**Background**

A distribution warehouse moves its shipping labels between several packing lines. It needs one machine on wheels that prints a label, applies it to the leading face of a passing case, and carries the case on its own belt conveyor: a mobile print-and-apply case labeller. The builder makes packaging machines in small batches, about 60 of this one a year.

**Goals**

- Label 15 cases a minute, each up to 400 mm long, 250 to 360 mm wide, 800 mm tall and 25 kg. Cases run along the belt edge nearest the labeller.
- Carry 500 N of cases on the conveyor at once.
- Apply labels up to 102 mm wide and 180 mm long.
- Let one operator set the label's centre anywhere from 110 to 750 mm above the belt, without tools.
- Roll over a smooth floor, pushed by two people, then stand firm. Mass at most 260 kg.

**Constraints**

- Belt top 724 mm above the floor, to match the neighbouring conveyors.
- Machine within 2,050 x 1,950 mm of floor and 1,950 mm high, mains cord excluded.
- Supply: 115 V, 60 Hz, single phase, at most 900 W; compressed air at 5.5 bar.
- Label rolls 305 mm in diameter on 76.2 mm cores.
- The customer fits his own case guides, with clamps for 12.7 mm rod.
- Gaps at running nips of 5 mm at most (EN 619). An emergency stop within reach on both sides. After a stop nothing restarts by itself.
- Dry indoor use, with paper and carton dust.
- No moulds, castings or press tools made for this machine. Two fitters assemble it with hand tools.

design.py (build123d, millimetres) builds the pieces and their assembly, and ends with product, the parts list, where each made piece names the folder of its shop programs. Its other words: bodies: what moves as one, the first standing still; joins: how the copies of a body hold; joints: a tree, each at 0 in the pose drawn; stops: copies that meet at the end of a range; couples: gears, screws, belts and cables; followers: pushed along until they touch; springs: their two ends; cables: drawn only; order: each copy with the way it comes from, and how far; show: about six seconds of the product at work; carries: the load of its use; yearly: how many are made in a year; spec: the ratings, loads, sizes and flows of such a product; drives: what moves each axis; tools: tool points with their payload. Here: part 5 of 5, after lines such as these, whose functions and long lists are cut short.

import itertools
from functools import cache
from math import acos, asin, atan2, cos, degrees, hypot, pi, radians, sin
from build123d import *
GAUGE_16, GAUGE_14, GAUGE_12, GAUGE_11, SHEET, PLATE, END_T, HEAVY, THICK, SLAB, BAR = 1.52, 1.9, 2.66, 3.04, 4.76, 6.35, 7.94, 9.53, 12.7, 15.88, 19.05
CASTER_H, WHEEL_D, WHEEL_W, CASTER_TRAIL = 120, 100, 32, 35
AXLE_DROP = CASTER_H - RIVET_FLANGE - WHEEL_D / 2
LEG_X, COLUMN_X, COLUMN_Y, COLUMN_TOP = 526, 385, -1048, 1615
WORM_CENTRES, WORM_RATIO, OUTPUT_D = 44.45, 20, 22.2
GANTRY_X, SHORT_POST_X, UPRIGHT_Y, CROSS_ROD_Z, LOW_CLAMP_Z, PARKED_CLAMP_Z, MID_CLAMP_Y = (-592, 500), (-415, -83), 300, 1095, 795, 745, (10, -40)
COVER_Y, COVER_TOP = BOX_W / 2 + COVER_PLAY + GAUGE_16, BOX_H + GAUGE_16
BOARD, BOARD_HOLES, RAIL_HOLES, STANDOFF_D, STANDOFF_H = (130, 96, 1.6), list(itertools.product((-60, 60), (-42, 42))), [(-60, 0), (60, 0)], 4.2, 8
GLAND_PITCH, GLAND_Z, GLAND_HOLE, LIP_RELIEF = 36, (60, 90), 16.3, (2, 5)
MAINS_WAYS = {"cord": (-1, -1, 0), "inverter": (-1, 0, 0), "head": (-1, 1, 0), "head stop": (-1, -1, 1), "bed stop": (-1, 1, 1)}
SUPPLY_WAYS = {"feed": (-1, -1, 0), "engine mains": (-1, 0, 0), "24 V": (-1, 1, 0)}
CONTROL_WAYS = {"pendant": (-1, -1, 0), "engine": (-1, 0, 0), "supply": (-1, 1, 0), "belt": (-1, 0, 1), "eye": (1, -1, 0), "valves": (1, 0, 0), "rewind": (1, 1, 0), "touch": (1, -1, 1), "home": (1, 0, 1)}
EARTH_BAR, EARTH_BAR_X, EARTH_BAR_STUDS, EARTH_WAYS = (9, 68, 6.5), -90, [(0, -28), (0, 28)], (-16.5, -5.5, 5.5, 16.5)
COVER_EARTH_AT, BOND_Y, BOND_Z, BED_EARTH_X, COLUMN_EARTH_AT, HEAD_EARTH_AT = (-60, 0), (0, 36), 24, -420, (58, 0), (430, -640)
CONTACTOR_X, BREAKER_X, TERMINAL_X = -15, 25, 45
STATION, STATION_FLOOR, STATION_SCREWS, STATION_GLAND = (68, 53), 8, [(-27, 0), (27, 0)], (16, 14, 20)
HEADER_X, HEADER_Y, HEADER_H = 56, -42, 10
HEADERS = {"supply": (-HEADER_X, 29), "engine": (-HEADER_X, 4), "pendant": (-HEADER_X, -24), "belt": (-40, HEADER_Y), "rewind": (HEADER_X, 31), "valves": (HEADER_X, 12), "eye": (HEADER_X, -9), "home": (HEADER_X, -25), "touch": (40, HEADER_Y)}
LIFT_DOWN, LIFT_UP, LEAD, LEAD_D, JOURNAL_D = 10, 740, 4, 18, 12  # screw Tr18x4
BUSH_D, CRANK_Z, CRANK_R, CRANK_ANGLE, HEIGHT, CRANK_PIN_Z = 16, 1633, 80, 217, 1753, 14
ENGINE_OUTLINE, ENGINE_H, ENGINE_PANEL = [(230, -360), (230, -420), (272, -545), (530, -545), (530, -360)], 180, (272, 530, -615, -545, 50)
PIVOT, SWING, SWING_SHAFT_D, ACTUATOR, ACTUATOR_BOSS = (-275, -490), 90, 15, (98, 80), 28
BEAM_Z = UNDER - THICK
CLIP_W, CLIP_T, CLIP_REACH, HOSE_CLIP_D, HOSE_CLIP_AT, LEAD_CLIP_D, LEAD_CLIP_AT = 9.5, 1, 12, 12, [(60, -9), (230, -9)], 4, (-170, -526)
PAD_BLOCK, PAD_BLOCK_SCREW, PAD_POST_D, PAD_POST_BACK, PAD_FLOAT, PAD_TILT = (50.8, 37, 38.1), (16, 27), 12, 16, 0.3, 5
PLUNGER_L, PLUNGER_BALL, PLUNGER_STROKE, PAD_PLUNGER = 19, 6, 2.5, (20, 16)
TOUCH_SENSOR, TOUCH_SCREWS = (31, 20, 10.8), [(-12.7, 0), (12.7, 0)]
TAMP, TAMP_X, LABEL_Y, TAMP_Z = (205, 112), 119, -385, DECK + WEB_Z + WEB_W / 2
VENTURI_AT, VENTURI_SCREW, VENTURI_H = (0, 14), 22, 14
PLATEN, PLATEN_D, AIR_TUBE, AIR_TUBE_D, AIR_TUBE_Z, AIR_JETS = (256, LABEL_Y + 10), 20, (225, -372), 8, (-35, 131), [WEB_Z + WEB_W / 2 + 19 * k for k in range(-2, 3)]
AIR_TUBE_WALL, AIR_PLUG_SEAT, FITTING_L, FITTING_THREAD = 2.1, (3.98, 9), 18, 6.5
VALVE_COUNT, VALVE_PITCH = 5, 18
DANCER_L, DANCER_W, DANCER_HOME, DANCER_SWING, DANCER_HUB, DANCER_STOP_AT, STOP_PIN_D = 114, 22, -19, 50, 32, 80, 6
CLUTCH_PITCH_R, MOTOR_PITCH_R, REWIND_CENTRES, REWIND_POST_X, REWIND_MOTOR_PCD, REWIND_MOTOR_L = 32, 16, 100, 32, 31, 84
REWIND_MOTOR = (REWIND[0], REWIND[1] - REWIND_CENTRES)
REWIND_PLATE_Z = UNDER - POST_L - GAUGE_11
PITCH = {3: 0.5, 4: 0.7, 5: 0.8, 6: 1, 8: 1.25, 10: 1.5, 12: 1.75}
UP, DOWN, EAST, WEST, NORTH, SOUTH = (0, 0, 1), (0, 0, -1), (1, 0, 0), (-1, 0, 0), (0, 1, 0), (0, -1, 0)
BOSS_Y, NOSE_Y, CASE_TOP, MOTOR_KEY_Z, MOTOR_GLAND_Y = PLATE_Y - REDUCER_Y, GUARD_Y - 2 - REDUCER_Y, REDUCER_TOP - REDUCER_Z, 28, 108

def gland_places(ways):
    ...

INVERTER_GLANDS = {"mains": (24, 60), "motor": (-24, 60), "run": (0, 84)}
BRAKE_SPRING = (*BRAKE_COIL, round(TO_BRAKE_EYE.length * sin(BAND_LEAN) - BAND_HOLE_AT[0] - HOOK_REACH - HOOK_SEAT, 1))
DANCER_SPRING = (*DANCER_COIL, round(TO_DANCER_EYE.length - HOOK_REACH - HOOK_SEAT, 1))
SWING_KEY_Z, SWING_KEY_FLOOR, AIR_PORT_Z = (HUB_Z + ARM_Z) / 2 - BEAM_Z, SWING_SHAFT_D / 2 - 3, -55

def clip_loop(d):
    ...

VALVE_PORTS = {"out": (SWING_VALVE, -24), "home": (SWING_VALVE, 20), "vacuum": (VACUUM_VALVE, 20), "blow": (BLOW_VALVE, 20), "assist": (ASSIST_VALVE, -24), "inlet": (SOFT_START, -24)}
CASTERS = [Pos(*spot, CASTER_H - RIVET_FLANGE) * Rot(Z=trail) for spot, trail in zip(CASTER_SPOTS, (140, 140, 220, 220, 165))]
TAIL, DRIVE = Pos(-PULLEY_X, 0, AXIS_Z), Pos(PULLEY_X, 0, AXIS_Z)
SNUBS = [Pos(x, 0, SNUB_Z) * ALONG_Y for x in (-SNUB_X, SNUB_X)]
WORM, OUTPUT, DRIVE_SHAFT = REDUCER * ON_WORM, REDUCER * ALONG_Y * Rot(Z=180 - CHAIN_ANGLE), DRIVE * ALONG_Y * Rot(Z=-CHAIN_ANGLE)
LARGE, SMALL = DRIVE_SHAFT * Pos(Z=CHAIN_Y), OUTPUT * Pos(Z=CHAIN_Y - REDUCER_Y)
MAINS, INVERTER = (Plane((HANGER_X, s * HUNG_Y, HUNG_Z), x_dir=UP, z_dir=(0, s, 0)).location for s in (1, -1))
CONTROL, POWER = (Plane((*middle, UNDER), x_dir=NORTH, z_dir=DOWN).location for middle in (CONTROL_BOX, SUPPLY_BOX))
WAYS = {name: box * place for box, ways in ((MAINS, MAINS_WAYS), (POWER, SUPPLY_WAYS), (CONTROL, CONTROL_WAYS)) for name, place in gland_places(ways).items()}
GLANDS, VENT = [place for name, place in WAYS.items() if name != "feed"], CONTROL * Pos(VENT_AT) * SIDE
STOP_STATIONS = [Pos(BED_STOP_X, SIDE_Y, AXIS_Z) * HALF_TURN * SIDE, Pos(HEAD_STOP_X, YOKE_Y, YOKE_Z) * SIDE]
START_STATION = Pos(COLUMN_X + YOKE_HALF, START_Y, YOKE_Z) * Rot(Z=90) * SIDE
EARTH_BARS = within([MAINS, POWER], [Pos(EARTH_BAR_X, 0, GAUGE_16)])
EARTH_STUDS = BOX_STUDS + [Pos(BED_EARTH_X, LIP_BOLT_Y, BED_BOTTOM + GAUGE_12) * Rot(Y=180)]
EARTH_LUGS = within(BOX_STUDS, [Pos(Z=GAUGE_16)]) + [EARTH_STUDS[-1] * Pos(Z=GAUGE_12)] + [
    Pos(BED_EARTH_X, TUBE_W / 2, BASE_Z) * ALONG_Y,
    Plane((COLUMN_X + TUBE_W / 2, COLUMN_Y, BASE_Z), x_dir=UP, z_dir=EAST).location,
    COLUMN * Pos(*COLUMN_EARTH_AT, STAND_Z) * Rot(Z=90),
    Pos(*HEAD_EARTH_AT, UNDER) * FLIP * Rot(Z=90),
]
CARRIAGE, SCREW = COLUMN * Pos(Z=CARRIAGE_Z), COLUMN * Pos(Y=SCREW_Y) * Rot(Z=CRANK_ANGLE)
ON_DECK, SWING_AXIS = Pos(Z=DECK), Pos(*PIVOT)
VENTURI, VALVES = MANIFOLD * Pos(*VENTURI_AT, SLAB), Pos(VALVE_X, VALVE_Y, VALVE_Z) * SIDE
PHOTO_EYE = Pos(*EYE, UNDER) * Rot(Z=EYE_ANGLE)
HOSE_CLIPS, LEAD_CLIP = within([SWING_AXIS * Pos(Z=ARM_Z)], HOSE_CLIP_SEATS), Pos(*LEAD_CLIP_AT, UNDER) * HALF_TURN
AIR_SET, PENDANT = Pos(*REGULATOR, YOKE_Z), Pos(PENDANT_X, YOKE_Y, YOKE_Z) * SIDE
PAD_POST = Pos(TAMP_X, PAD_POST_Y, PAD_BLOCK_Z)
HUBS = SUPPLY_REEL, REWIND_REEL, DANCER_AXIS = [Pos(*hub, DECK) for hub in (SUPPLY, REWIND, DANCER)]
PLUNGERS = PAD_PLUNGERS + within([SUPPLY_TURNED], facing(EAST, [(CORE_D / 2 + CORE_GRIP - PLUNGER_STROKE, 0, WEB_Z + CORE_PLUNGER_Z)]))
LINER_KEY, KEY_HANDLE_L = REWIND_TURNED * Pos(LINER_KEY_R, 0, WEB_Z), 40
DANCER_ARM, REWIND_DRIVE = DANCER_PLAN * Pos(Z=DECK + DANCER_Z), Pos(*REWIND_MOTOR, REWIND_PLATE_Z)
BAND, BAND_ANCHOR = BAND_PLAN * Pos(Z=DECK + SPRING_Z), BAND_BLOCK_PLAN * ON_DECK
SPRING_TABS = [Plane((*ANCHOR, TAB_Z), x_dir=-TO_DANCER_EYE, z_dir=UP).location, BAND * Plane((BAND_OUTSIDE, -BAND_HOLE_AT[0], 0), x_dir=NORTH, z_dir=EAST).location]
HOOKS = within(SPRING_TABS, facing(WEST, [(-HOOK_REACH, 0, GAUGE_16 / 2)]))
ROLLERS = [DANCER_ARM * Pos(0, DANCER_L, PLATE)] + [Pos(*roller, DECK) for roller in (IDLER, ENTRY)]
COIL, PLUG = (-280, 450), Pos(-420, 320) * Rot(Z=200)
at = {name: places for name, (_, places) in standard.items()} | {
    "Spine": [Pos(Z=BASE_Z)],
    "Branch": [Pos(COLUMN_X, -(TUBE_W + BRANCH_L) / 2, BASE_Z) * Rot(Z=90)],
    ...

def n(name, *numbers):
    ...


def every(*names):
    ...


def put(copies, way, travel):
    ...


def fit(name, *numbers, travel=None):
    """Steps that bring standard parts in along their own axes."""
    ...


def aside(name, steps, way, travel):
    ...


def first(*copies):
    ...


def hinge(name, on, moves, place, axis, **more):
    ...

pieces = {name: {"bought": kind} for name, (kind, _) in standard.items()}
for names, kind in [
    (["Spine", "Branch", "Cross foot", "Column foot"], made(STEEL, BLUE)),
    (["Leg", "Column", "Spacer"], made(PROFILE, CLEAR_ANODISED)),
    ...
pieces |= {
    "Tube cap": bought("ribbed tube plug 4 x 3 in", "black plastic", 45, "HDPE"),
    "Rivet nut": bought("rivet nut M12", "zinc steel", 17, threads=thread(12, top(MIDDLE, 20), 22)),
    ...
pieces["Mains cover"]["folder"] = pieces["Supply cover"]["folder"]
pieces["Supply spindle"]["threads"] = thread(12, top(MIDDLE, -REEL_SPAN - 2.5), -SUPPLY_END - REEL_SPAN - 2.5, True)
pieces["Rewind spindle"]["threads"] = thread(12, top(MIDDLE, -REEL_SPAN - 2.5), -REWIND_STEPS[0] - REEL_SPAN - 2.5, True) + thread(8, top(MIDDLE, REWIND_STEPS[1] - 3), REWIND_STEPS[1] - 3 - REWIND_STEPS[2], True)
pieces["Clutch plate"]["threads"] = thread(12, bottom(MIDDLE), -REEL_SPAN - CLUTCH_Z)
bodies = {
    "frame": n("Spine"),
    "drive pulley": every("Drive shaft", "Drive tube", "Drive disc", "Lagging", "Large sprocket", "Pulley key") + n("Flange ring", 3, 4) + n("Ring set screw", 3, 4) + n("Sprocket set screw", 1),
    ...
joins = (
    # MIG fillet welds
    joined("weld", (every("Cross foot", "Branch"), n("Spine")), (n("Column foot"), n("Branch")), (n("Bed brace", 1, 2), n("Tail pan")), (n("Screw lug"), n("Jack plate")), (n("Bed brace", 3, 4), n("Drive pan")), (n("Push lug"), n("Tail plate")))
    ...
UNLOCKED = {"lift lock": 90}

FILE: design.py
joints = [
    hinge("belt", "frame", "drive pulley", DRIVE, NORTH),
    hinge("tail pulley", "frame", "tail pulley", TAIL, NORTH),
    hinge("tail snub", "frame", "tail snub", SNUBS[0], NORTH),
    hinge("drive snub", "frame", "drive snub", SNUBS[1], NORTH),
    hinge("reducer output", "frame", "reducer output", OUTPUT, NORTH),
    hinge("motor rotor", "frame", "motor rotor", WORM, EAST),
    {"name": "lift", "type": "slide", "on": "frame", "moves": "head", "at": list(at["Lift nut"][0].position), "axis": UP, "range": [-LIFT_DOWN, LIFT_UP], "after": UNLOCKED, "holds_by": ["Lift nut-1", "Lead screw-1"]},
    hinge("crank", "frame", "crank", SCREW * Pos(Z=COLUMN_TOP), UP),
    {"name": "lift lock", "type": "screw", "on": "head", "moves": "lock", "at": list(at["Lock lever"][0].position), "axis": EAST, "pitch": PITCH[8], "range": [0, 14 * 360], "comes_out": True},
    hinge("swing", "head", "arm", SWING_AXIS * Pos(Z=BEAM_Z), UP, range=[0, SWING]),
    hinge("pad tilt", "arm", "pad", PAD_POST, UP, range=[-PAD_TILT, PAD_TILT], after={"swing": SWING}),
    *[
        {"name": f"plunger {k}", "type": "slide", "on": body, "moves": f"ball {k}", "at": list(place.position), "axis": list(Plane(place).z_dir), "range": [-PLUNGER_STROKE, 0], "holds_by": [f"Plunger-{k}", f"Plunger ball-{k}"]}
        for k, (body, place) in enumerate(zip(("arm", "arm", "supply reel"), PLUNGERS), 1)
    ],
    hinge("label feed", "head", "platen", Pos(*PLATEN, TAMP_Z), UP),
    hinge("supply reel", "head", "supply reel", SUPPLY_REEL, UP),
    hinge("rewind", "head", "rewind reel", REWIND_REEL, UP),
    hinge("liner key", "rewind reel", "liner key", LINER_KEY, UP, lifts_off=True, holds_by="hand"),
    hinge("rewind rotor", "head", "rewind rotor", REWIND_DRIVE, UP),
    hinge("dancer", "head", "dancer", DANCER_ARM, UP, range=[0, DANCER_SWING]),
    hinge("dancer roller", "dancer", "dancer roller", ROLLERS[0], UP),
    hinge("idler roller", "head", "idler roller", ROLLERS[1], UP),
    hinge("entry roller", "head", "entry roller", ROLLERS[2], UP),
    *[{"name": name, "type": "slide", "on": "frame", "moves": name, "at": [x, 0, CROSS_ROD_Z], "axis": UP, "range": [LOW_CLAMP_Z + 24 - CROSS_ROD_Z, 90], "comes_out": True, "holds_by": [f"Cross clamp-{k}", f"Upright-{k}"]} for name, x, k in zip(("tail bar", "drive bar"), GANTRY_X, (1, 3))],
    *[hinge(f"swivel {k}", "frame", f"caster {k}", place, UP, holds_by=[f"Caster stem-{k}", f"Caster fork-{k}"]) for k, place in enumerate(CASTERS, 1)],
    *[hinge(f"wheel {k}", f"caster {k}", f"wheel {k}", place * Pos(CASTER_TRAIL, 0, -AXLE_DROP), Plane(place).y_dir, holds_by=[f"Caster fork-{k}", f"Caster wheel-{k}"]) for k, place in enumerate(CASTERS, 1)],
]

# The label web leaves the roll clockwise and runs round dancer, idler and entry roller into the engine; its liner is wound up clockwise.
# It turns supply reel, dancer and rollers; it is the user's and isn't drawn
couples = [
    {"follows": "tail pulley", "drive": "belt", "between": ["Tail tube-1", "Lagging-1"], "belt": "Belt-1"},
    {"follows": "tail snub", "drive": "belt", "between": ["Snub tube-1", "Lagging-1"], "belt": "Belt-1", "crossed": True},
    {"follows": "drive snub", "drive": "belt", "between": ["Snub tube-2", "Lagging-1"], "belt": "Belt-1", "crossed": True},
    {"follows": "reducer output", "drive": "belt", "between": ["Small sprocket-1", "Large sprocket-1"], "belt": "Chain-1"},
    {"follows": "motor rotor", "drive": "reducer output", "ratio": WORM_RATIO, "between": ["Worm-1", "Worm wheel-1"], "unit": True},
    {"follows": "crank", "drive": "lift", "ratio": -360 / LEAD, "between": ["Lead screw-1", "Lift nut-1"], "unit": True},
    {"follows": "rewind rotor", "drive": "rewind", "between": ["Motor sheave-1", "Clutch sheave-1"], "belt": "Rewind belt-1"},
]


def stand(k):
    return put(n("Spacer", *range(4 * k - 3, 4 * k + 1)), DOWN, 80) + put(n("Clamp plate", k), DOWN, 30) + fit("Stand bolt", *range(4 * k - 3, 4 * k + 1))


def leg(k):
    ports = range(4 * k - 3, 4 * k + 1)
    return aside(f"leg {k}", first(f"Leg-{k}") + put(n("Leg plate", k), DOWN, 20) + fit("Leg screw", *ports) + put(n("Leg head", k), UP, 20) + fit("Leg head screw", *ports), UP, 50) + stand(k)


def pulley(name):
    return first(f"{name} shaft-1") + put(n(f"{name} disc", 1), NORTH, 110) + put(n(f"{name} disc", 2), SOUTH, 110) + put(n(f"{name} tube"), SOUTH, 620)


def snub(k):
    steps = first(f"Snub tube-{k}")
    for end, way in ((2 * k - 1, NORTH), (2 * k, SOUTH)):
        steps += put(n("Snub bearing", end) + n("Snub ring", end), way, 25)
    steps += put(n("Snub axle", k), NORTH, 500) + put(n("Snub spacer", 2 * k - 1), NORTH, 50) + put(n("Snub spacer", 2 * k), SOUTH, 50)
    return aside(f"snub {k}", steps, DOWN, 80)


def from_behind(steps):
    return [{**step, "from": [-v for v in step["from"]]} for step in steps]


def bond(k):
    """A ring terminal, with the nut or screw that holds it."""
    return put(n("Earth lug", k), list(Plane(EARTH_LUGS[k - 1]).z_dir), 14) + (fit("Earth nut", k) if k <= len(EARTH_STUDS) else fit("Earth screw", k - len(EARTH_STUDS)))


def earth(k):
    return from_behind(fit("Earth stud", k)) + bond(k)


def earth_bar(k):
    studs = [len(EARTH_STUDS) + 2 * k - j for j in (1, 0)]
    return from_behind(fit("Earth stud", *studs)) + put(n("Earth bar", k), list(Plane(EARTH_BARS[k - 1]).z_dir), 18) + fit("Earth nut", *studs)


def box(base, standoffs, ways, earthing=()):
    glands = [k for k, name in enumerate((name for name in WAYS if name != "feed"), 1) if name in ways]
    return first(f"{base}-1") + from_behind(fit("Standoff", *standoffs)) + list(earthing) + fit("Cable gland", *glands) + fit("Gland nut", *glands)


def station(kind, k, way, screws):
    return put(n(f"{kind} station", k) + n(f"{kind} button", k), way, 20) + fit("Station screw", *screws, travel=65)


def plunger(k):
    return put(n("Plunger", k) + n("Plunger ball", k), list(Plane(PLUNGERS[k - 1]).z_dir), 25)


def nip_guard(k):
    places = range(4 * k - 3, 4 * k + 1)
    return put(n("Nip spacer", *places), DOWN, 20) + put(n("Nip guard", k), DOWN, 50) + fit("Nip guard screw", *places) + fit("Nip flange screw", 2 * k - 1, 2 * k)


def reel(k):
    lower, upper = (n("Reel bearing outer", j) + n("Reel bearing inner", j) for j in (2 * k - 1, 2 * k))
    steps = first(f"Reel housing-{k}") + put(lower, UP, 45) + put(n("Reel sleeve", k), UP, 35) + put(upper, UP, 15)
    return aside(f"reel bearing {k}", steps, DOWN, 30) + fit("Housing screw", 3 * k - 2, 3 * k - 1, 3 * k)


def roller(k):
    return aside(f"roller {k}", first(f"Web roller-{k}") + put(n("Web collar", k), DOWN, 25) + fit("Collar set screw", k), UP, 190) + put(n("Keeper washer", k), UP, 14) + fit("Roller screw", k)


base_steps = (
    first("Spine-1") + put(n("Cross foot", 1), WEST, 20) + put(n("Cross foot", 2), EAST, 20) + put(n("Branch"), SOUTH, 20) + put(n("Column foot"), SOUTH, 20)
    + put(n("Rivet nut"), DOWN, 25) + put(n("Tube cap", 1, 3), NORTH, 20) + put(n("Tube cap", 2, 4), SOUTH, 20) + put(n("Tube cap", 5), EAST, 20) + put(n("Tube cap", 6), WEST, 20)
    + fit("Foot lock nut") + put(every("Levelling foot", "Levelling bolt"), DOWN, 90) + [step for k in range(1, len(CASTERS) + 1) for step in put(n("Caster stem", k) + n("Caster fork", k) + n("Caster wheel", k) + n("Caster pedal", k), DOWN, 30)]
    + leg(1) + leg(2)
)
take_up_steps = (
    pulley("Tail") + put(n("Tail filler"), EAST, 40) + aside("tail plate 1", first("Tail plate-1") + put(n("Push lug", 1), NORTH, 20), NORTH, 50)
    + aside("tail plate 2", first("Tail plate-2") + put(n("Push lug", 2), SOUTH, 20), SOUTH, 50) + fit("Filler screw")
)
bed_steps = (
    first("Tail pan-1") + put(n("Bed brace", 1, 2), DOWN, 20) + from_behind(fit("Earth stud", 6)) + fit("Lip nut", *range(1, 13)) + fit("Bracket nut", 1, 2, 3, 4, 9, 10, 11, 12)
    + aside("drive pan", first("Drive pan-1") + put(n("Bed brace", 3, 4), DOWN, 20) + fit("Lip nut", *range(13, 25)) + fit("Bracket nut", 5, 6, 7, 8), EAST, 20)
    + aside("take-up", take_up_steps, WEST, 120)
    + aside("jack plate 1", first("Jack plate-1") + put(n("Screw lug", 1), NORTH, 20), SOUTH, 90) + aside("jack plate 2", first("Jack plate-2") + put(n("Screw lug", 2), SOUTH, 20), NORTH, 90)
    + put(n("Nut plate", 1, 3), SOUTH, 60) + put(n("Nut plate", 2, 4), NORTH, 60) + fit("Splice screw")
    + put(n("Drive plate", 2), NORTH, 20) + fit("End plate screw", *range(1, 13))
    + aside("drive pulley", pulley("Drive") + put(n("Lagging"), SOUTH, 620), SOUTH, 640)  # the lagging is wrapped on
    + put(n("Drive plate", 1), SOUTH, 50) + fit("End plate screw", *range(13, 17))
    + [step for k, way in enumerate((NORTH, SOUTH, SOUTH, NORTH), 1) for step in put(n("Flange housing", k) + n("Flange ring", k), way, 80)] + fit("Flange screw") + fit("Ring set screw")
    + put(n("Nip bar"), DOWN, 40) + fit("Nip bar screw") + snub(1) + snub(2) + fit("Snub screw") + put(n("Jack nut"), EAST, 20) + fit("Jack screw")
    + put(n("Guide bracket", 1, 3, 6), NORTH, 20) + put(n("Guide bracket", 2, 4, 5), SOUTH, 20) + fit("Bracket screw")
    + put(every("Upright", "Short post"), UP, 20) + fit("Slot washer", *range(8, 14)) + fit("Upright screw")
)
gearmotor_steps = (
    first("Reducer-1", "Worm-1", "Worm wheel-1")
    + aside("motor", first("Motor-1", "Motor rotor-1") + put(n("Drive key", 1), UP, 15), WEST, 60) + fit("Motor bolt", travel=28)
    + put(n("Spacer", 13, 14, 15, 16), UP, 20) + put(n("Motor plate"), UP, 20) + fit("Reducer bolt")
)
AWAY = Plane(LARGE).x_dir
chain_steps = (
    put(n("Guard standoff"), NORTH, 20) + aside("guard back", first("Guard back-1") + put(n("Post", 1, 2), NORTH, 20) + fit("Guard screw", 1, 2), NORTH, 50) + fit("Slot washer", 5, 6, 7) + fit("Guard bolt")
    + put(n("Pulley key"), list(AWAY), 12) + put(n("Drive key", 2), list(-AWAY), 12) + put(every("Large sprocket", "Small sprocket"), NORTH, 40) + fit("Sprocket set screw", travel=20)
    + [{"put": n("Chain"), "in_place": "threaded"}]
    + aside("guard cover", first("Guard face-1") + put(n("Guard band"), SOUTH, 20), NORTH, 60) + fit("Guard screw", 3, 4)
)
mains_steps = (
    aside("mains base", box("Mains base", (1, 2), MAINS_WAYS, earth_bar(1) + earth(3) + earth(5)), NORTH, 130) + fit("Mounting screw", 1, 2, 3, 4) + fit("Mounting nut")
    + aside("rail", first("DIN rail-1") + put(every("Contactor", "Breaker", "Rail terminal"), NORTH, 20), NORTH, 120) + fit("Board screw", 1, 2)
    + aside("mains cover", first("Mains cover-1") + earth(1), NORTH, 120) + fit("Cover screw", 1, 2, 3, 4) + station("Stop", 1, NORTH, (1, 2))
)
inverter_steps = put(every("Inverter", "Inverter keypad"), SOUTH, 130) + fit("Mounting screw", 5, 6, 7, 8)
bar_steps = [
    step
    for k, clamps in ((1, (5, 1, 2)), (2, (6, 3, 4)))
    for step in aside(f"bar {k}", first(f"Cross rod-{k}") + put(n("Cross clamp", clamps[0]), NORTH, 400) + put(n("Cross clamp", clamps[1]), NORTH, 50) + put(n("Cross clamp", clamps[2]), SOUTH, 50), UP, 100)
]
column_steps = (
    first("Column-1") + aside("column plate", first("Column plate-1") + put(n("Screw bush"), UP, 20), DOWN, 20) + fit("Column screw", 1, 2, 3, 4)
    + put(every("Lead screw", "Lift nut"), UP, 1420) + aside("top plate", first("Top plate-1") + put(n("Top bush"), DOWN, 15), UP, 70) + fit("Column screw", 5, 6, 7, 8)
    + put(every("Thrust race", "Thrust collar"), UP, 60) + fit("Lead screw lock nut", travel=50) + put(n("Crank"), UP, 30) + fit("Crank pin")
    + put(n("Tongue"), NORTH, 20) + aside("carriage", first("Carriage plate-1") + put(n("Pad shim", 1, 2), SOUTH, 20) + put(n("Slide pad", 1, 2), SOUTH, 20) + fit("Front pad screw"), NORTH, 20) + fit("Tongue screw")
    + aside("lock cheek", first("Lock cheek-1") + put(n("Pad shim", 3), WEST, 20) + put(n("Slide pad", 3), WEST, 20) + fit("Side pad screw", 1, 2), EAST, 20)
    + aside("cheek", first("Cheek-1") + put(n("Pad shim", 4), EAST, 20) + put(n("Slide pad", 4), EAST, 20) + fit("Side pad screw", 3, 4), WEST, 20) + fit("Cheek screw") + put(n("Lock lever"), EAST, 30)
)
yoke_steps = (
    put(n("Mount plate"), NORTH, 20) + put(n("Yoke bar"), NORTH, 20) + fit("Yoke bolt") + put(n("Yoke arm"), NORTH, 20) + fit("Yoke arm screw")
    + aside("pendant plate", first("Pendant plate-1") + fit("Pendant peg"), SOUTH, 20) + fit("Pendant plate screw") + station("Stop", 2, SOUTH, (3, 4)) + station("Start", 1, EAST, (5, 6))
)
beam_steps = (
    first("Beam-1") + put(every("Swing actuator", "Swing vane"), DOWN, 60) + fit("Actuator screw") + put(n("Hood"), DOWN, 180) + fit("Hood screw")
    + put(n("Valve bracket"), DOWN, 20) + fit("Valve bracket screw") + put(every("Valve bank", "Valve coils"), SOUTH, 30) + fit("Valve screw") + fit("Valve nut")
    + put(n("Swing key"), EAST, 15) + put(n("Swing hub"), UP, 40) + fit("Hub clamp screw") + put(n("Photo eye"), UP, 20) + fit("Eye screw")
)
pad_steps = (
    first("Manifold-1") + put(n("Tamp pad"), NORTH, 20) + fit("Tamp pad screw") + put(n("Touch sensor"), DOWN, 20) + fit("Touch sensor screw")
    + put(n("Pad block"), SOUTH, 20) + fit("Pad bracket washer", 3, 4) + fit("Pad block screw")
)
arm_steps = (
    first("Pad bracket-1") + put(n("Keeper washer", 6), UP, 25) + put(n("Pad post"), UP, 25) + fit("Pad post screw") + put(n("Swing arm"), DOWN, 20) + fit("Pad bracket washer", 1, 2) + fit("Pad bracket screw")
    + aside("pad", pad_steps, UP, 70) + put(n("Keeper washer", 7), UP, 14) + fit("Pivot screw", 3) + put(n("Venturi"), SOUTH, 20) + fit("Venturi screw") + from_behind(plunger(1) + plunger(2))
)
rewind_steps = first("Rewind plate-1") + put(every("Rewind motor", "Rewind shaft"), DOWN, 30) + fit("Rewind motor screw") + put(n("Motor sheave"), UP, 25) + fit("Sheave set screw") + put(n("Post", 3, 4), UP, 20) + fit("Rewind plate screw")
dancer_steps = first("Dancer arm-1") + fit("Spring eye", travel=10) + put(n("Roller post", 1), UP, 20) + fit("Dancer post screw")
band_steps = first("Brake band-1") + put(n("Band block"), list(Plane(BAND_ANCHOR).x_dir), 14) + fit("Band screw") + put(n("Spring tab", 2), list(Plane(SPRING_TABS[1]).z_dir), 14) + fit("Band nut")
head_steps = (
    first("Head plate-1") + fit("Dancer stop pin") + bond(10) + reel(1) + reel(2) + reel(3)
    + aside("anchor", first("Spring anchor-1") + put(n("Spring tab", 1), DOWN, 35) + fit("Anchor nut", 1, travel=35), UP, 30) + fit("Anchor nut", 2)
    + put(every("Engine frame", "Engine platen", "Engine cover", "Engine lid", "Engine display"), UP, 30) + fit("Engine screw")
    + aside("air tube", first("Air tube-1") + fit("Air tube plug"), DOWN, 170) + fit("Air tube set screw") + put(n("Air fitting"), DOWN, 20)
    + aside("rewind drive", rewind_steps, DOWN, 30) + put(n("Roller post", 2, 3), UP, 20) + fit("Post screw") + roller(2) + roller(3)
    + put(n("Dancer pivot"), UP, 40) + aside("dancer", dancer_steps, UP, 20) + fit("Keeper washer", 4, 5, travel=14) + fit("Pivot screw", 1, 2) + roller(1)
    + aside("brake drum", first("Reel drum-1") + fit("Drive pin"), UP, 30) + aside("band", band_steps, UP, 30) + fit("Band block screw") + put(every("Dancer spring", "Brake spring"), UP, 30)
    + put(n("Supply disc"), UP, 30) + aside("core hub", first("Core hub-1") + plunger(3), UP, 30) + put(n("Supply spindle"), UP, 110)
    + fit("Spindle washer", travel=25) + fit("Spindle nut", travel=25)
    + put(n("Reel drum", 2), UP, 30) + put(n("Rewind disc"), UP, 30) + put(n("Rewind spindle"), UP, 125) + put(n("Clutch plate"), DOWN, 60) + fit("Clutch set screw") + put(n("Clutch felt"), DOWN, 50) + put(n("Clutch sheave"), DOWN, 50)
    + fit("Thrust washer", travel=40) + put(n("Clutch spring"), DOWN, 35) + fit("Clutch washer", travel=20) + fit("Clutch nut", travel=20)
    + [{"put": n("Rewind belt"), "in_place": "opened"}]  # it is endless, and stretched over both sheaves
    + put(n("Belt cover"), DOWN, 140) + fit("Belt cover screw")
    + aside("liner key", first("Liner key-1") + fit("Key handle"), UP, 190)
    + aside("supply base", box("Supply base", (3, 4, 5, 6), SUPPLY_WAYS, earth_bar(2) + earth(4)) + fit("Head connector", travel=20) + fit("Gland nut", len(GLANDS) + 1), DOWN, 30)
    + aside("control base", box("Control base", (7, 8, 9, 10), CONTROL_WAYS), DOWN, 30) + fit("Box screw")
    + put(every("Power supply", "Board"), DOWN, 120) + fit("Board screw", *range(3, 11)) + aside("supply cover", first("Supply cover-1") + earth(2), DOWN, 120)
    + aside("control cover", first("Control cover-1") + fit("Vent plug", travel=14) + fit("Gland nut", len(GLANDS) + 2), DOWN, 120) + fit("Cover screw", *range(5, 13))
)
order = (
    base_steps + aside("bed", bed_steps, UP, 50) + fit("Bed bolt", 1, 3, 5, 7) + fit("Bed bolt", 2, 4, 6, 8)
    + aside("gearmotor", gearmotor_steps, DOWN, 20) + [step for k in range(1, 5) for step in fit("Slot washer", k) + fit("Motor plate bolt", k)] + chain_steps
    + put(n("Hanger"), DOWN, 30) + fit("Hanger screw") + mains_steps + inverter_steps
    + [{"put": n("Belt"), "in_place": "threaded"}] + put(n("Belt lacing"), UP, 20) + nip_guard(1) + nip_guard(2) + put(n("Cross clamp", 7, 8, 9, 10), UP, 450) + bar_steps
    + aside("column", column_steps, UP, 50) + stand(3) + yoke_steps
    + aside("head", head_steps, UP, 150) + fit("Deck screw") + aside("beam", beam_steps, WEST, 70) + fit("Beam screw") + aside("arm", arm_steps, UP, 130) + fit("Arm screw")
    + put(every("Regulator", "Gauge", "Shut-off valve", "Shut-off knob"), WEST, 30) + fit("Regulator screw") + aside("pendant", first("Pendant-1", "Pendant keypad-1") + put(n("Pendant magnet"), NORTH, 15), SOUTH, 30)
    + [step for k in range(6, 10) for step in bond(k)] + put(every("Hose clip", "Lead clip"), UP, 20) + fit("Clip screw") + put(n("Mains plug"), UP, 30)
)

WORLD, BLACK_CORD, BLUE_HOSE, LIVE, NEUTRAL, EARTH, RED = Location(), "black rubber", "#3a64d8 plastic", "black plastic", "white plastic", "green plastic", "red plastic"


def on(body, frame, *points):
    return [(body, (frame * Pos(*p)).position) for p in points]


def out_of(name):
    """The way out through a gland."""
    return on("frame" if name in MAINS_WAYS else "head", WAYS[name], *[(0, 0, z) for z in (-14, -8, 25, 31)])


def into(name):
    return out_of(name)[::-1]


def cable(d, finish, *runs):
    way = [step for run in runs for step in run]
    legs = [(b - a).normalized() for (_, a), (_, b) in zip(way, way[1:])]
    lengths = [(b - a).length for (_, a), (_, b) in zip(way, way[1:])]
    headings = legs[:1] + [(a * lb + b * la).normalized() for a, b, la, lb in zip(legs, legs[1:], lengths, lengths[1:])] + legs[-1:]
    return {"d": d, "finish": finish, "through": [[body, [round(v, 1) for v in p], [round(v, 3) for v in h]] for (body, p), h in zip(way, headings)]}


def base(*points):
    return on("frame", WORLD, *points)


def head(*points):
    return on("head", WORLD, *points)


def mains_core(finish, *points):
    return cable(2.6, finish, on("frame", MAINS, *points))


def supply_core(finish, *points):
    return cable(2.6, finish, on("head", POWER, *points))


def stripped(name):
    """Where a cable's cores leave its sheath, inside its box."""
    return tuple((gland_places(MAINS_WAYS | SUPPLY_WAYS)[name] * Pos(Z=-14)).position)


def to_earth_bar(way, *points):
    y = EARTH_WAYS[way]
    return *points, (EARTH_BAR_X + 20, y, 22), (EARTH_BAR_X + 14, y, 7), (EARTH_BAR_X + EARTH_BAR[0] / 2, y, GAUGE_16 + EARTH_BAR[2] / 2)


def under(body, station, side):
    """The way out of a button station."""
    pitch, reach, z = STATION_GLAND
    return on(body, station, *[(side * pitch, -STATION[0] / 2 - reach - drop, z) for drop in (0, 8)])


def header(name):
    """From a header of the board up, over and out through its gland."""
    (x, y), (end, column, row) = HEADERS[name], CONTROL_WAYS[name]
    return on("head", CONTROL, (x, y, STANDOFF_H + BOARD[2] + HEADER_H), (x, y, 32), (end * (HEADER_X + 9), (y + column * GLAND_PITCH) / 2, GLAND_Z[row] - 9)) + out_of(name)


def port(name):
    return on("head", VALVES, (*VALVE_PORTS[name], 50), (*VALVE_PORTS[name], 58))


def clipped(body, clips, d, across=0, up=0):
    """The way through P-clips, off the middle of their loops."""
    y, z = clip_loop(d)
    return [step for clip in clips for step in on(body, clip, *[(x, y + across, z + up) for x in (-CLIP_W, CLIP_W)])]


def bonding(body, a, b, *between):
    """An earth wire from one ring terminal to another."""
    start, end = (on(body, EARTH_LUGS[k - 1], (0, -19, 3.5), (0, -29, 4)) for k in (a, b))
    return cable(3, EARTH, start, on(body, WORLD, *between), end[::-1])


def helix(middle, radii, turns, z0, z1, start=0):
    steps = round(4 * turns)
    return [(middle[0] + radii[0] * cos(radians(start + 90 * k)), middle[1] + radii[1] * sin(radians(start + 90 * k)), z0 + (z1 - z0) * k / steps) for k in range(steps + 1)]


def slack(shift):
    """A loop that hangs free, and pulls out as the head rises."""
    return [(x, y - shift, z - shift) for x, y, z in LIFT_SLACK]


def inverter_gland(name):
    return on("frame", INVERTER, *[(x, *INVERTER_GLANDS[name]) for x in (-101, -112)])


PENDANT_CORD, SUPPLY_SCREWS = (PENDANT * Pos(0, -86, SHEET + 12)).position, {LIVE: -24, NEUTRAL: -14, EARTH: -4, RED: 14, "blue plastic": 24}

CORD_ENDS, FEED_ENDS = [stripped(name) for name in ("cord", "inverter", "head")], [stripped(name) for name in SUPPLY_WAYS]
LIFT_SLACK = [(20, -520, 462), (130, -680, 470), (235, -706, 428), (316, -706, 468), (312, -712, 550), (236, -720, 560), (200, -728, 480), (255, -735, 404), (338, -740, 466)]

# 115 V, 13 A: plug, cord, breaker in the live core, contactor. Its coil is fed through the stop station on the bed and the one on the yoke, in series,
#   then through the start station or its own holding contact: a stop or a power cut takes the power from inverter and head until start is pressed again.
#   Contactor to inverter (8 A), which gives the belt motor 230 V three-phase, 2 A; no brake, no encoder.
#   Contactor through the slack loop and a connector to the head's supply box: print engine (1.6 A, with its own stepper driver) and power supply (0.6 A).
#   Each earth core has its own terminal on the earth bar of its box. Wires of their own bond both covers, bed, base, column and head plate.
# 24 V, 2.5 A: power supply to the board. Its MOSFETs switch the rewind motor (0.85 A), five valve coils (42 mA each), the engine's start line
#   and the inverter's run line, so that the belt stops when the arm sticks or the labels run out.
#   The eye sends the arm out, at least 0.55 s ahead of the case; it waits there, and the touch sensor starts blow-off and return.
# 5 V, 0.5 A: the board's converter, for the microcontroller and the hand-held terminal.
# Air, 5.5 bar: shut-off, filter regulator, then the soft-start valve. That vents the bank when it loses power; the controller switches it on
#   after start, and it fills the bank over 3 s, so that an arm left out creeps home. A 5/2 valve feeds the swing actuator. Ejector (4 bar),
#   air tube (1 bar, only while a label is fed) and blow-off each have a 3/2 valve, and the first two a regulator.
cables = [
    cable(9, "#d8b820 rubber", on("frame", PLUG, (0, 0, 13), (-30, 0, 11)), base(*helix(COIL, (150, 85), 2.75, 5, 26, 270), (-310, 300, 30), (-358, 225, 150), (-361, 208, 300)), into("cord")),
    cable(8, BLACK_CORD, out_of("inverter"), base((-335, 185, 305), (-385, 110, 380), (-420, 0, 500), (-450, -130, 500), (-460, -200, 420), (-405, -208, 340), (-358, -208, 350)), inverter_gland("mains")[::-1]),
    cable(8, BLACK_CORD, inverter_gland("motor"), base((-312, -195, 335), (-345, -130, 300), (-320, -40, 330), (-200, 30, 410), (-60, 60, 468)), on("frame", WORM, (0, MOTOR_GLAND_Y, -200), (0, MOTOR_GLAND_Y, -164))),
    cable(8, BLACK_CORD, out_of("head"), base((-280, 188, 305), (-245, 70, 310), (-215, -110, 390), (-150, -290, 436)), head(*slack(0), (345, -738, 600), (420, -755, 668), (490, -742, 672)), on("head", WAYS["feed"], (0, 0, 54), (0, 0, 46))),
    cable(6, BLACK_CORD, out_of("bed stop"), base((-268, 244, 322), (-222, 260, 370), (-180, 268, 540), (-110, 270, 596), (120, 274, 580), (206, 274, 572)), under("frame", STOP_STATIONS[0], 1)[::-1]),
    cable(6, BLACK_CORD, out_of("head stop"), base((-340, 228, 305), (-262, 150, 284), (-234, 60, 300), (-204, -114, 380), (-144, -296, 426)), head(*slack(11), (390, -800, 560), (490, -905, 580), (542, -940, 615)), under("head", STOP_STATIONS[1], -1)[::-1]),
    cable(6, BLACK_CORD, under("head", STOP_STATIONS[1], 1), head((596, -932, 618), (636, -884, 618)), under("head", START_STATION, -1)[::-1]),
    cable(4, BLACK_CORD, inverter_gland("run"), base((-308, -238, 345), (-250, -258, 365), (-160, -290, 446)), head(*slack(-9), (322, -728, 570), (252, -712, 634)), header("belt")[::-1]),
    mains_core(LIVE, CORD_ENDS[0], (-70, -46, 58), (0, -54, 46), (BREAKER_X - 3, -52, 40), (BREAKER_X, -41, 40)),
    mains_core(NEUTRAL, CORD_ENDS[0], (-70, -40, 54), (-40, -46, 38), (-28, -40, 36), (-26, -29, 36)),
    mains_core(LIVE, (BREAKER_X, 41, 40), (BREAKER_X, 52, 50), (20, 46, 76), (8, 0, 88), (-4, -38, 72), (-5, -43, 48), (-5, -29, 36)),
    mains_core(RED, (BREAKER_X, 41, 36), (BREAKER_X - 2, 54, 44), (8, 52, 76), (-50, 42, 90), stripped("bed stop")),
    mains_core(RED, stripped("bed stop"), (-40, 36, 94), (30, 36, 84), (TERMINAL_X, 40, 44), (TERMINAL_X, 24, 26)),
    mains_core(RED, (TERMINAL_X, -24, 26), (TERMINAL_X, -40, 44), (30, -36, 84), (-40, -38, 90), stripped("head stop")),
    mains_core(RED, stripped("head stop"), (-56, -24, 86), (-18, 8, 86), (0, 24, 72), (2, 25, 52)),
    mains_core(RED, stripped("head stop"), (-56, -36, 84), (-12, -36, 78), (2, -28, 66), (2, -25, 52)),
    mains_core(RED, (-18, -25, 52), (-18, -25, 60), (-8, -26, 69), (2, -25, 60), (2, -25, 52)),
    mains_core(NEUTRAL, (-33, -25, 52), (-33, -32, 64), (-31, -46, 56), (-27, -42, 42), (-26, -29, 40)),
    *[mains_core(finish, (x, 29, 36), (x - 2, 42, 38), (x - 22, 48, 48), (-68, end[1] * 0.6 + 14, 58), end) for finish, x in ((LIVE, -5), (NEUTRAL, -26)) for end in CORD_ENDS[1:]],
    *[core(EARTH, *to_earth_bar(way, end, (-75, (end[1] + EARTH_WAYS[way]) / 2, 50))) for core, ends in ((mains_core, CORD_ENDS), (supply_core, FEED_ENDS[:2])) for way, end in enumerate(ends, 1)],
    *[core(EARTH, *to_earth_bar(0, (COVER_EARTH_AT[0], -19, COVER_TOP - 5), (COVER_EARTH_AT[0], -28, COVER_TOP - 7), (-58, -46, 84), (-64, -30, 44))) for core in (mains_core, supply_core)],
    supply_core(EARTH, *to_earth_bar(3, (-52, SUPPLY_SCREWS[EARTH], STANDOFF_H + 14), (-54, -2, 36), (-66, 8, 40))),
    bonding("frame", 3, 6, (-395, 174, 392), (-418, 180, 450), (-421, 186, 570)),
    bonding("frame", 5, 7, (-246, 164, 366), (-280, 130, 336), (-404, 84, 270)),
    bonding("frame", 8, 9, (462, -1006, 168), (490, -1016, 190), (490, -1039, 208)),
    bonding("head", 4, 10, (480, -657, 716)),
    *[
        supply_core(finish, end, (-74, (end[1] + SUPPLY_SCREWS[finish]) / 2, 54), (-54, SUPPLY_SCREWS[finish], 38), (-52, SUPPLY_SCREWS[finish], STANDOFF_H + 14))
        for finishes, ends in (((LIVE, NEUTRAL), FEED_ENDS[:2]), ((RED, "blue plastic"), FEED_ENDS[2:]))
        for finish, end in itertools.product(finishes, ends)
    ],
    cable(7, BLACK_CORD, out_of("engine mains"), head((540, -712, 700), (550, -700, 762), (568, -640, 772), (556, -600, 772), (540, -594, 772), (ENGINE_PANEL[1], -594, 772))),
    cable(6, BLACK_CORD, out_of("24 V"), head((560, -745, 660), (440, -775, 650), (310, -770, 600), (255, -770, 490), (190, -765, 510), (215, -755, 620), (258, -715, 668)), header("supply")[::-1]),
    cable(6, BLACK_CORD, header("engine"), head((228, -708, 700), (230, -698, 760), (234, -625, 770), (246, -590, 770), (262, -584, 770), (ENGINE_PANEL[0], -584, 770))),
    cable(4, BLACK_CORD, head(PENDANT_CORD, PENDANT_CORD - Vector(0, 0, 10), *helix(tuple(PENDANT_CORD), (11, 11), 13, 590, 360), (246, -934, 325), (238, -916, 345), (240, -922, 560), (220, -850, 640), (192, -720, 668)), header("pendant")[::-1]),
    cable(5, BLACK_CORD, header("rewind"), head((290, -385, 660), (450, -400, 600), (660, -460, 555), *[(*REWIND_MOTOR, REWIND_PLATE_Z - REWIND_MOTOR_L - drop) for drop in (20, 0)])),
    cable(6, BLACK_CORD, header("valves"), head((215, -384, 650), (120, -400, 580), (10, -480, 545), (-44, -512, 625)), on("head", VALVES, (60, 56, 14), (VALVE_COUNT * VALVE_PITCH / 2, 56, 14))),
    cable(4, BLACK_CORD, header("eye"), head((172, -392, 680), (100, -414, 704), (-150, -417, 720), (-240, -419, 738), (-274, -428, 741)), on("head", PHOTO_EYE, (-20, -24, 9), (-20, -12, 9))),
    cable(4, BLACK_CORD, header("home"), head((205, -388, 622), (60, -420, 615), (-80, -460, 590), (-190, -478, 584)), on("head", SWING_AXIS, (38, 1, 590), (20, 0, 590))),
    cable(
        4, BLACK_CORD, header("touch"), head((172, -394, 646), (110, -430, 660), (20, -520, 690), (-50, -562, 706), (-110, -556, 733)), clipped("head", [LEAD_CLIP], LEAD_CLIP_D), head((-240, -539, 750), (-286, -518, 772)),
        on("arm", WORLD, (-274, -484, 775)), clipped("arm", HOSE_CLIPS, HOSE_CLIP_D, up=-4), on("arm", WORLD, (10, -422, 772), (50, -410, 768)), on("pad", at["Touch sensor"][0], *[(TOUCH_SENSOR[0] / 2 + out, -4, TOUCH_SENSOR[2] / 2) for out in (12, 0)]),
    ),
    cable(6, BLACK_CORD, on("head", AIR_SET, (0, 30, -20), (0, 38, -20)), head((112, -635, 660), (130, -640, 540), (60, -620, 500), (-45, -610, 520), (-96, -585, 558)), port("inlet")[::-1]),
    cable(6, BLACK_CORD, port("home"), head((-180, -585, 622), (-194, -575, 660), (-192, -540, 672)), on("head", SWING_AXIS, (68, -30, BEAM_Z + AIR_PORT_Z), (61, -30, BEAM_Z + AIR_PORT_Z))),
    cable(6, BLACK_CORD, port("out"), head((-176, -582, 540), (-188, -540, 505), (-192, -468, 530), (-186, -456, 635)), on("head", SWING_AXIS, (68, 30, BEAM_Z + AIR_PORT_Z), (61, 30, BEAM_Z + AIR_PORT_Z))),
    cable(6, BLACK_CORD, port("assist"), head((-114, -582, 538), (-76, -565, 500), (-10, -510, 500), (120, -405, 530), (214, -370, 615)), on("head", at["Air fitting"][0], (0, 0, -FITTING_L - 20), (0, 0, -FITTING_L))),
    *[
        cable(
            6, BLUE_HOSE, port(name), head((-165 + shift, -588, 640), (-222 + shift, -580, 720), (-280 + shift, -545, 780)), on("arm", WORLD, (-280 + shift, -490 - shift, 790)),
            clipped("arm", HOSE_CLIPS, HOSE_CLIP_D, across=y / 2), on("pad", VENTURI, (-56, y, VENTURI_H / 2), (-42, y, VENTURI_H / 2)),
        )
        for name, shift, y in (("vacuum", 0, 6), ("blow", 9, -6))
    ],
]

product = {
    "name": "Mobile print-and-apply case labeller with belt conveyor",
    "yearly": 60,
    "pieces": pieces,
    "bodies": bodies,
    "joins": joins,
    "joints": joints,
    "couples": couples,
    "stops": [
        {"joint": "lift", "at": -LIFT_DOWN, "between": ["Tongue-1", "Column-1"]},
        {"joint": "lift", "at": LIFT_UP, "between": ["Tongue-1", "Column-1"]},
        {"joint": "lift lock", "at": 0, "between": ["Lock lever-1", "Column-1"]},
        *[{"joint": "pad tilt", "at": side * PAD_TILT, "between": ["Pad block-1", "Pad bracket-1"]} for side in (-1, 1)],
        {"joint": "dancer", "at": 0, "between": ["Dancer arm-1", "Dancer stop pin-1"]},
        {"joint": "dancer", "at": DANCER_SWING, "between": ["Dancer arm-1", "Dancer stop pin-2"]},
    ],
    "followers": [{"joint": f"plunger {k}", "between": [f"Plunger ball-{k}", "Pad block-1"], "toward": 1} for k in (1, 2)],
    # The dancer holds the web at 3 to 13 N. Its first 35 degrees let the band off; over the rest the brake spring lies shut in its closed loops, and the dancer stores web
    "springs": [{"copy": copy, "from": ["head", list(hook.position)], "to": ["dancer", list((hook * Pos(Z=spring[2])).position)]} for copy, hook, spring in zip(every("Dancer spring", "Brake spring"), HOOKS, (DANCER_SPRING, BRAKE_SPRING))],
    "drives": [
        # 2.05 N m at the motor, 20:1 worm at 70%, chain 19:13
        {"joint": "belt", "by": ["Motor-1", "Motor rotor-1"], "rated": 42, "peak": 63, "speed": 354},
        {"joint": "swing", "by": ["Swing actuator-1", "Swing vane-1"], "rated": 10, "peak": 10, "speed": 360},
        {"joint": "label feed", "by": ["Engine frame-1", "Engine platen-1"], "rated": 0.5, "peak": 0.7, "speed": 2326},
        {"joint": "rewind", "by": ["Rewind motor-1", "Rewind shaft-1"], "rated": 0.37, "peak": 0.45, "speed": 2100},
    ],
    "tools": [{"on": "Tamp pad-1", "at": [TAMP_X, LABEL_Y, TAMP_Z], "payload_kg": 0.01}],
    "cables": cables,
    "order": order,
    "carries": [{"on": ["Tail pan-1", "Drive pan-1"], "newtons": 500}],
    "show": [
        {"move": {"lift lock": 90}, "seconds": 0.4},
        {"move": {"lift": 240}, "seconds": 1.6},
        {"move": {"belt": 360, "label feed": -1150, "supply reel": -60, "rewind": -900, "dancer": 35, "dancer roller": 1200, "idler roller": -1200, "entry roller": 1200}, "seconds": 1, "steady": True},
        {"move": {"belt": 648, "swing": SWING, "supply reel": -110, "dancer": 0}, "seconds": 0.8, "steady": True},
        {"move": {"belt": 720, "pad tilt": 3}, "seconds": 0.2, "steady": True},
        {"move": {"belt": 1080, "swing": 0, "pad tilt": 0}, "seconds": 1, "steady": True},
        {"move": {"lift": 0}, "seconds": 1.6},
        {"move": {"lift lock": 0}, "seconds": 0.4},
    ],
    "spec": {
        "size": [None, None, HEIGHT],
        "grams": 206400,
        "volts": 115,
        "watts": 900,
        "loads": [{"on": "Tail pan-1", "newtons": 250, "way": DOWN}, {"on": "Drive pan-1", "newtons": 250, "way": DOWN}],
    },
}
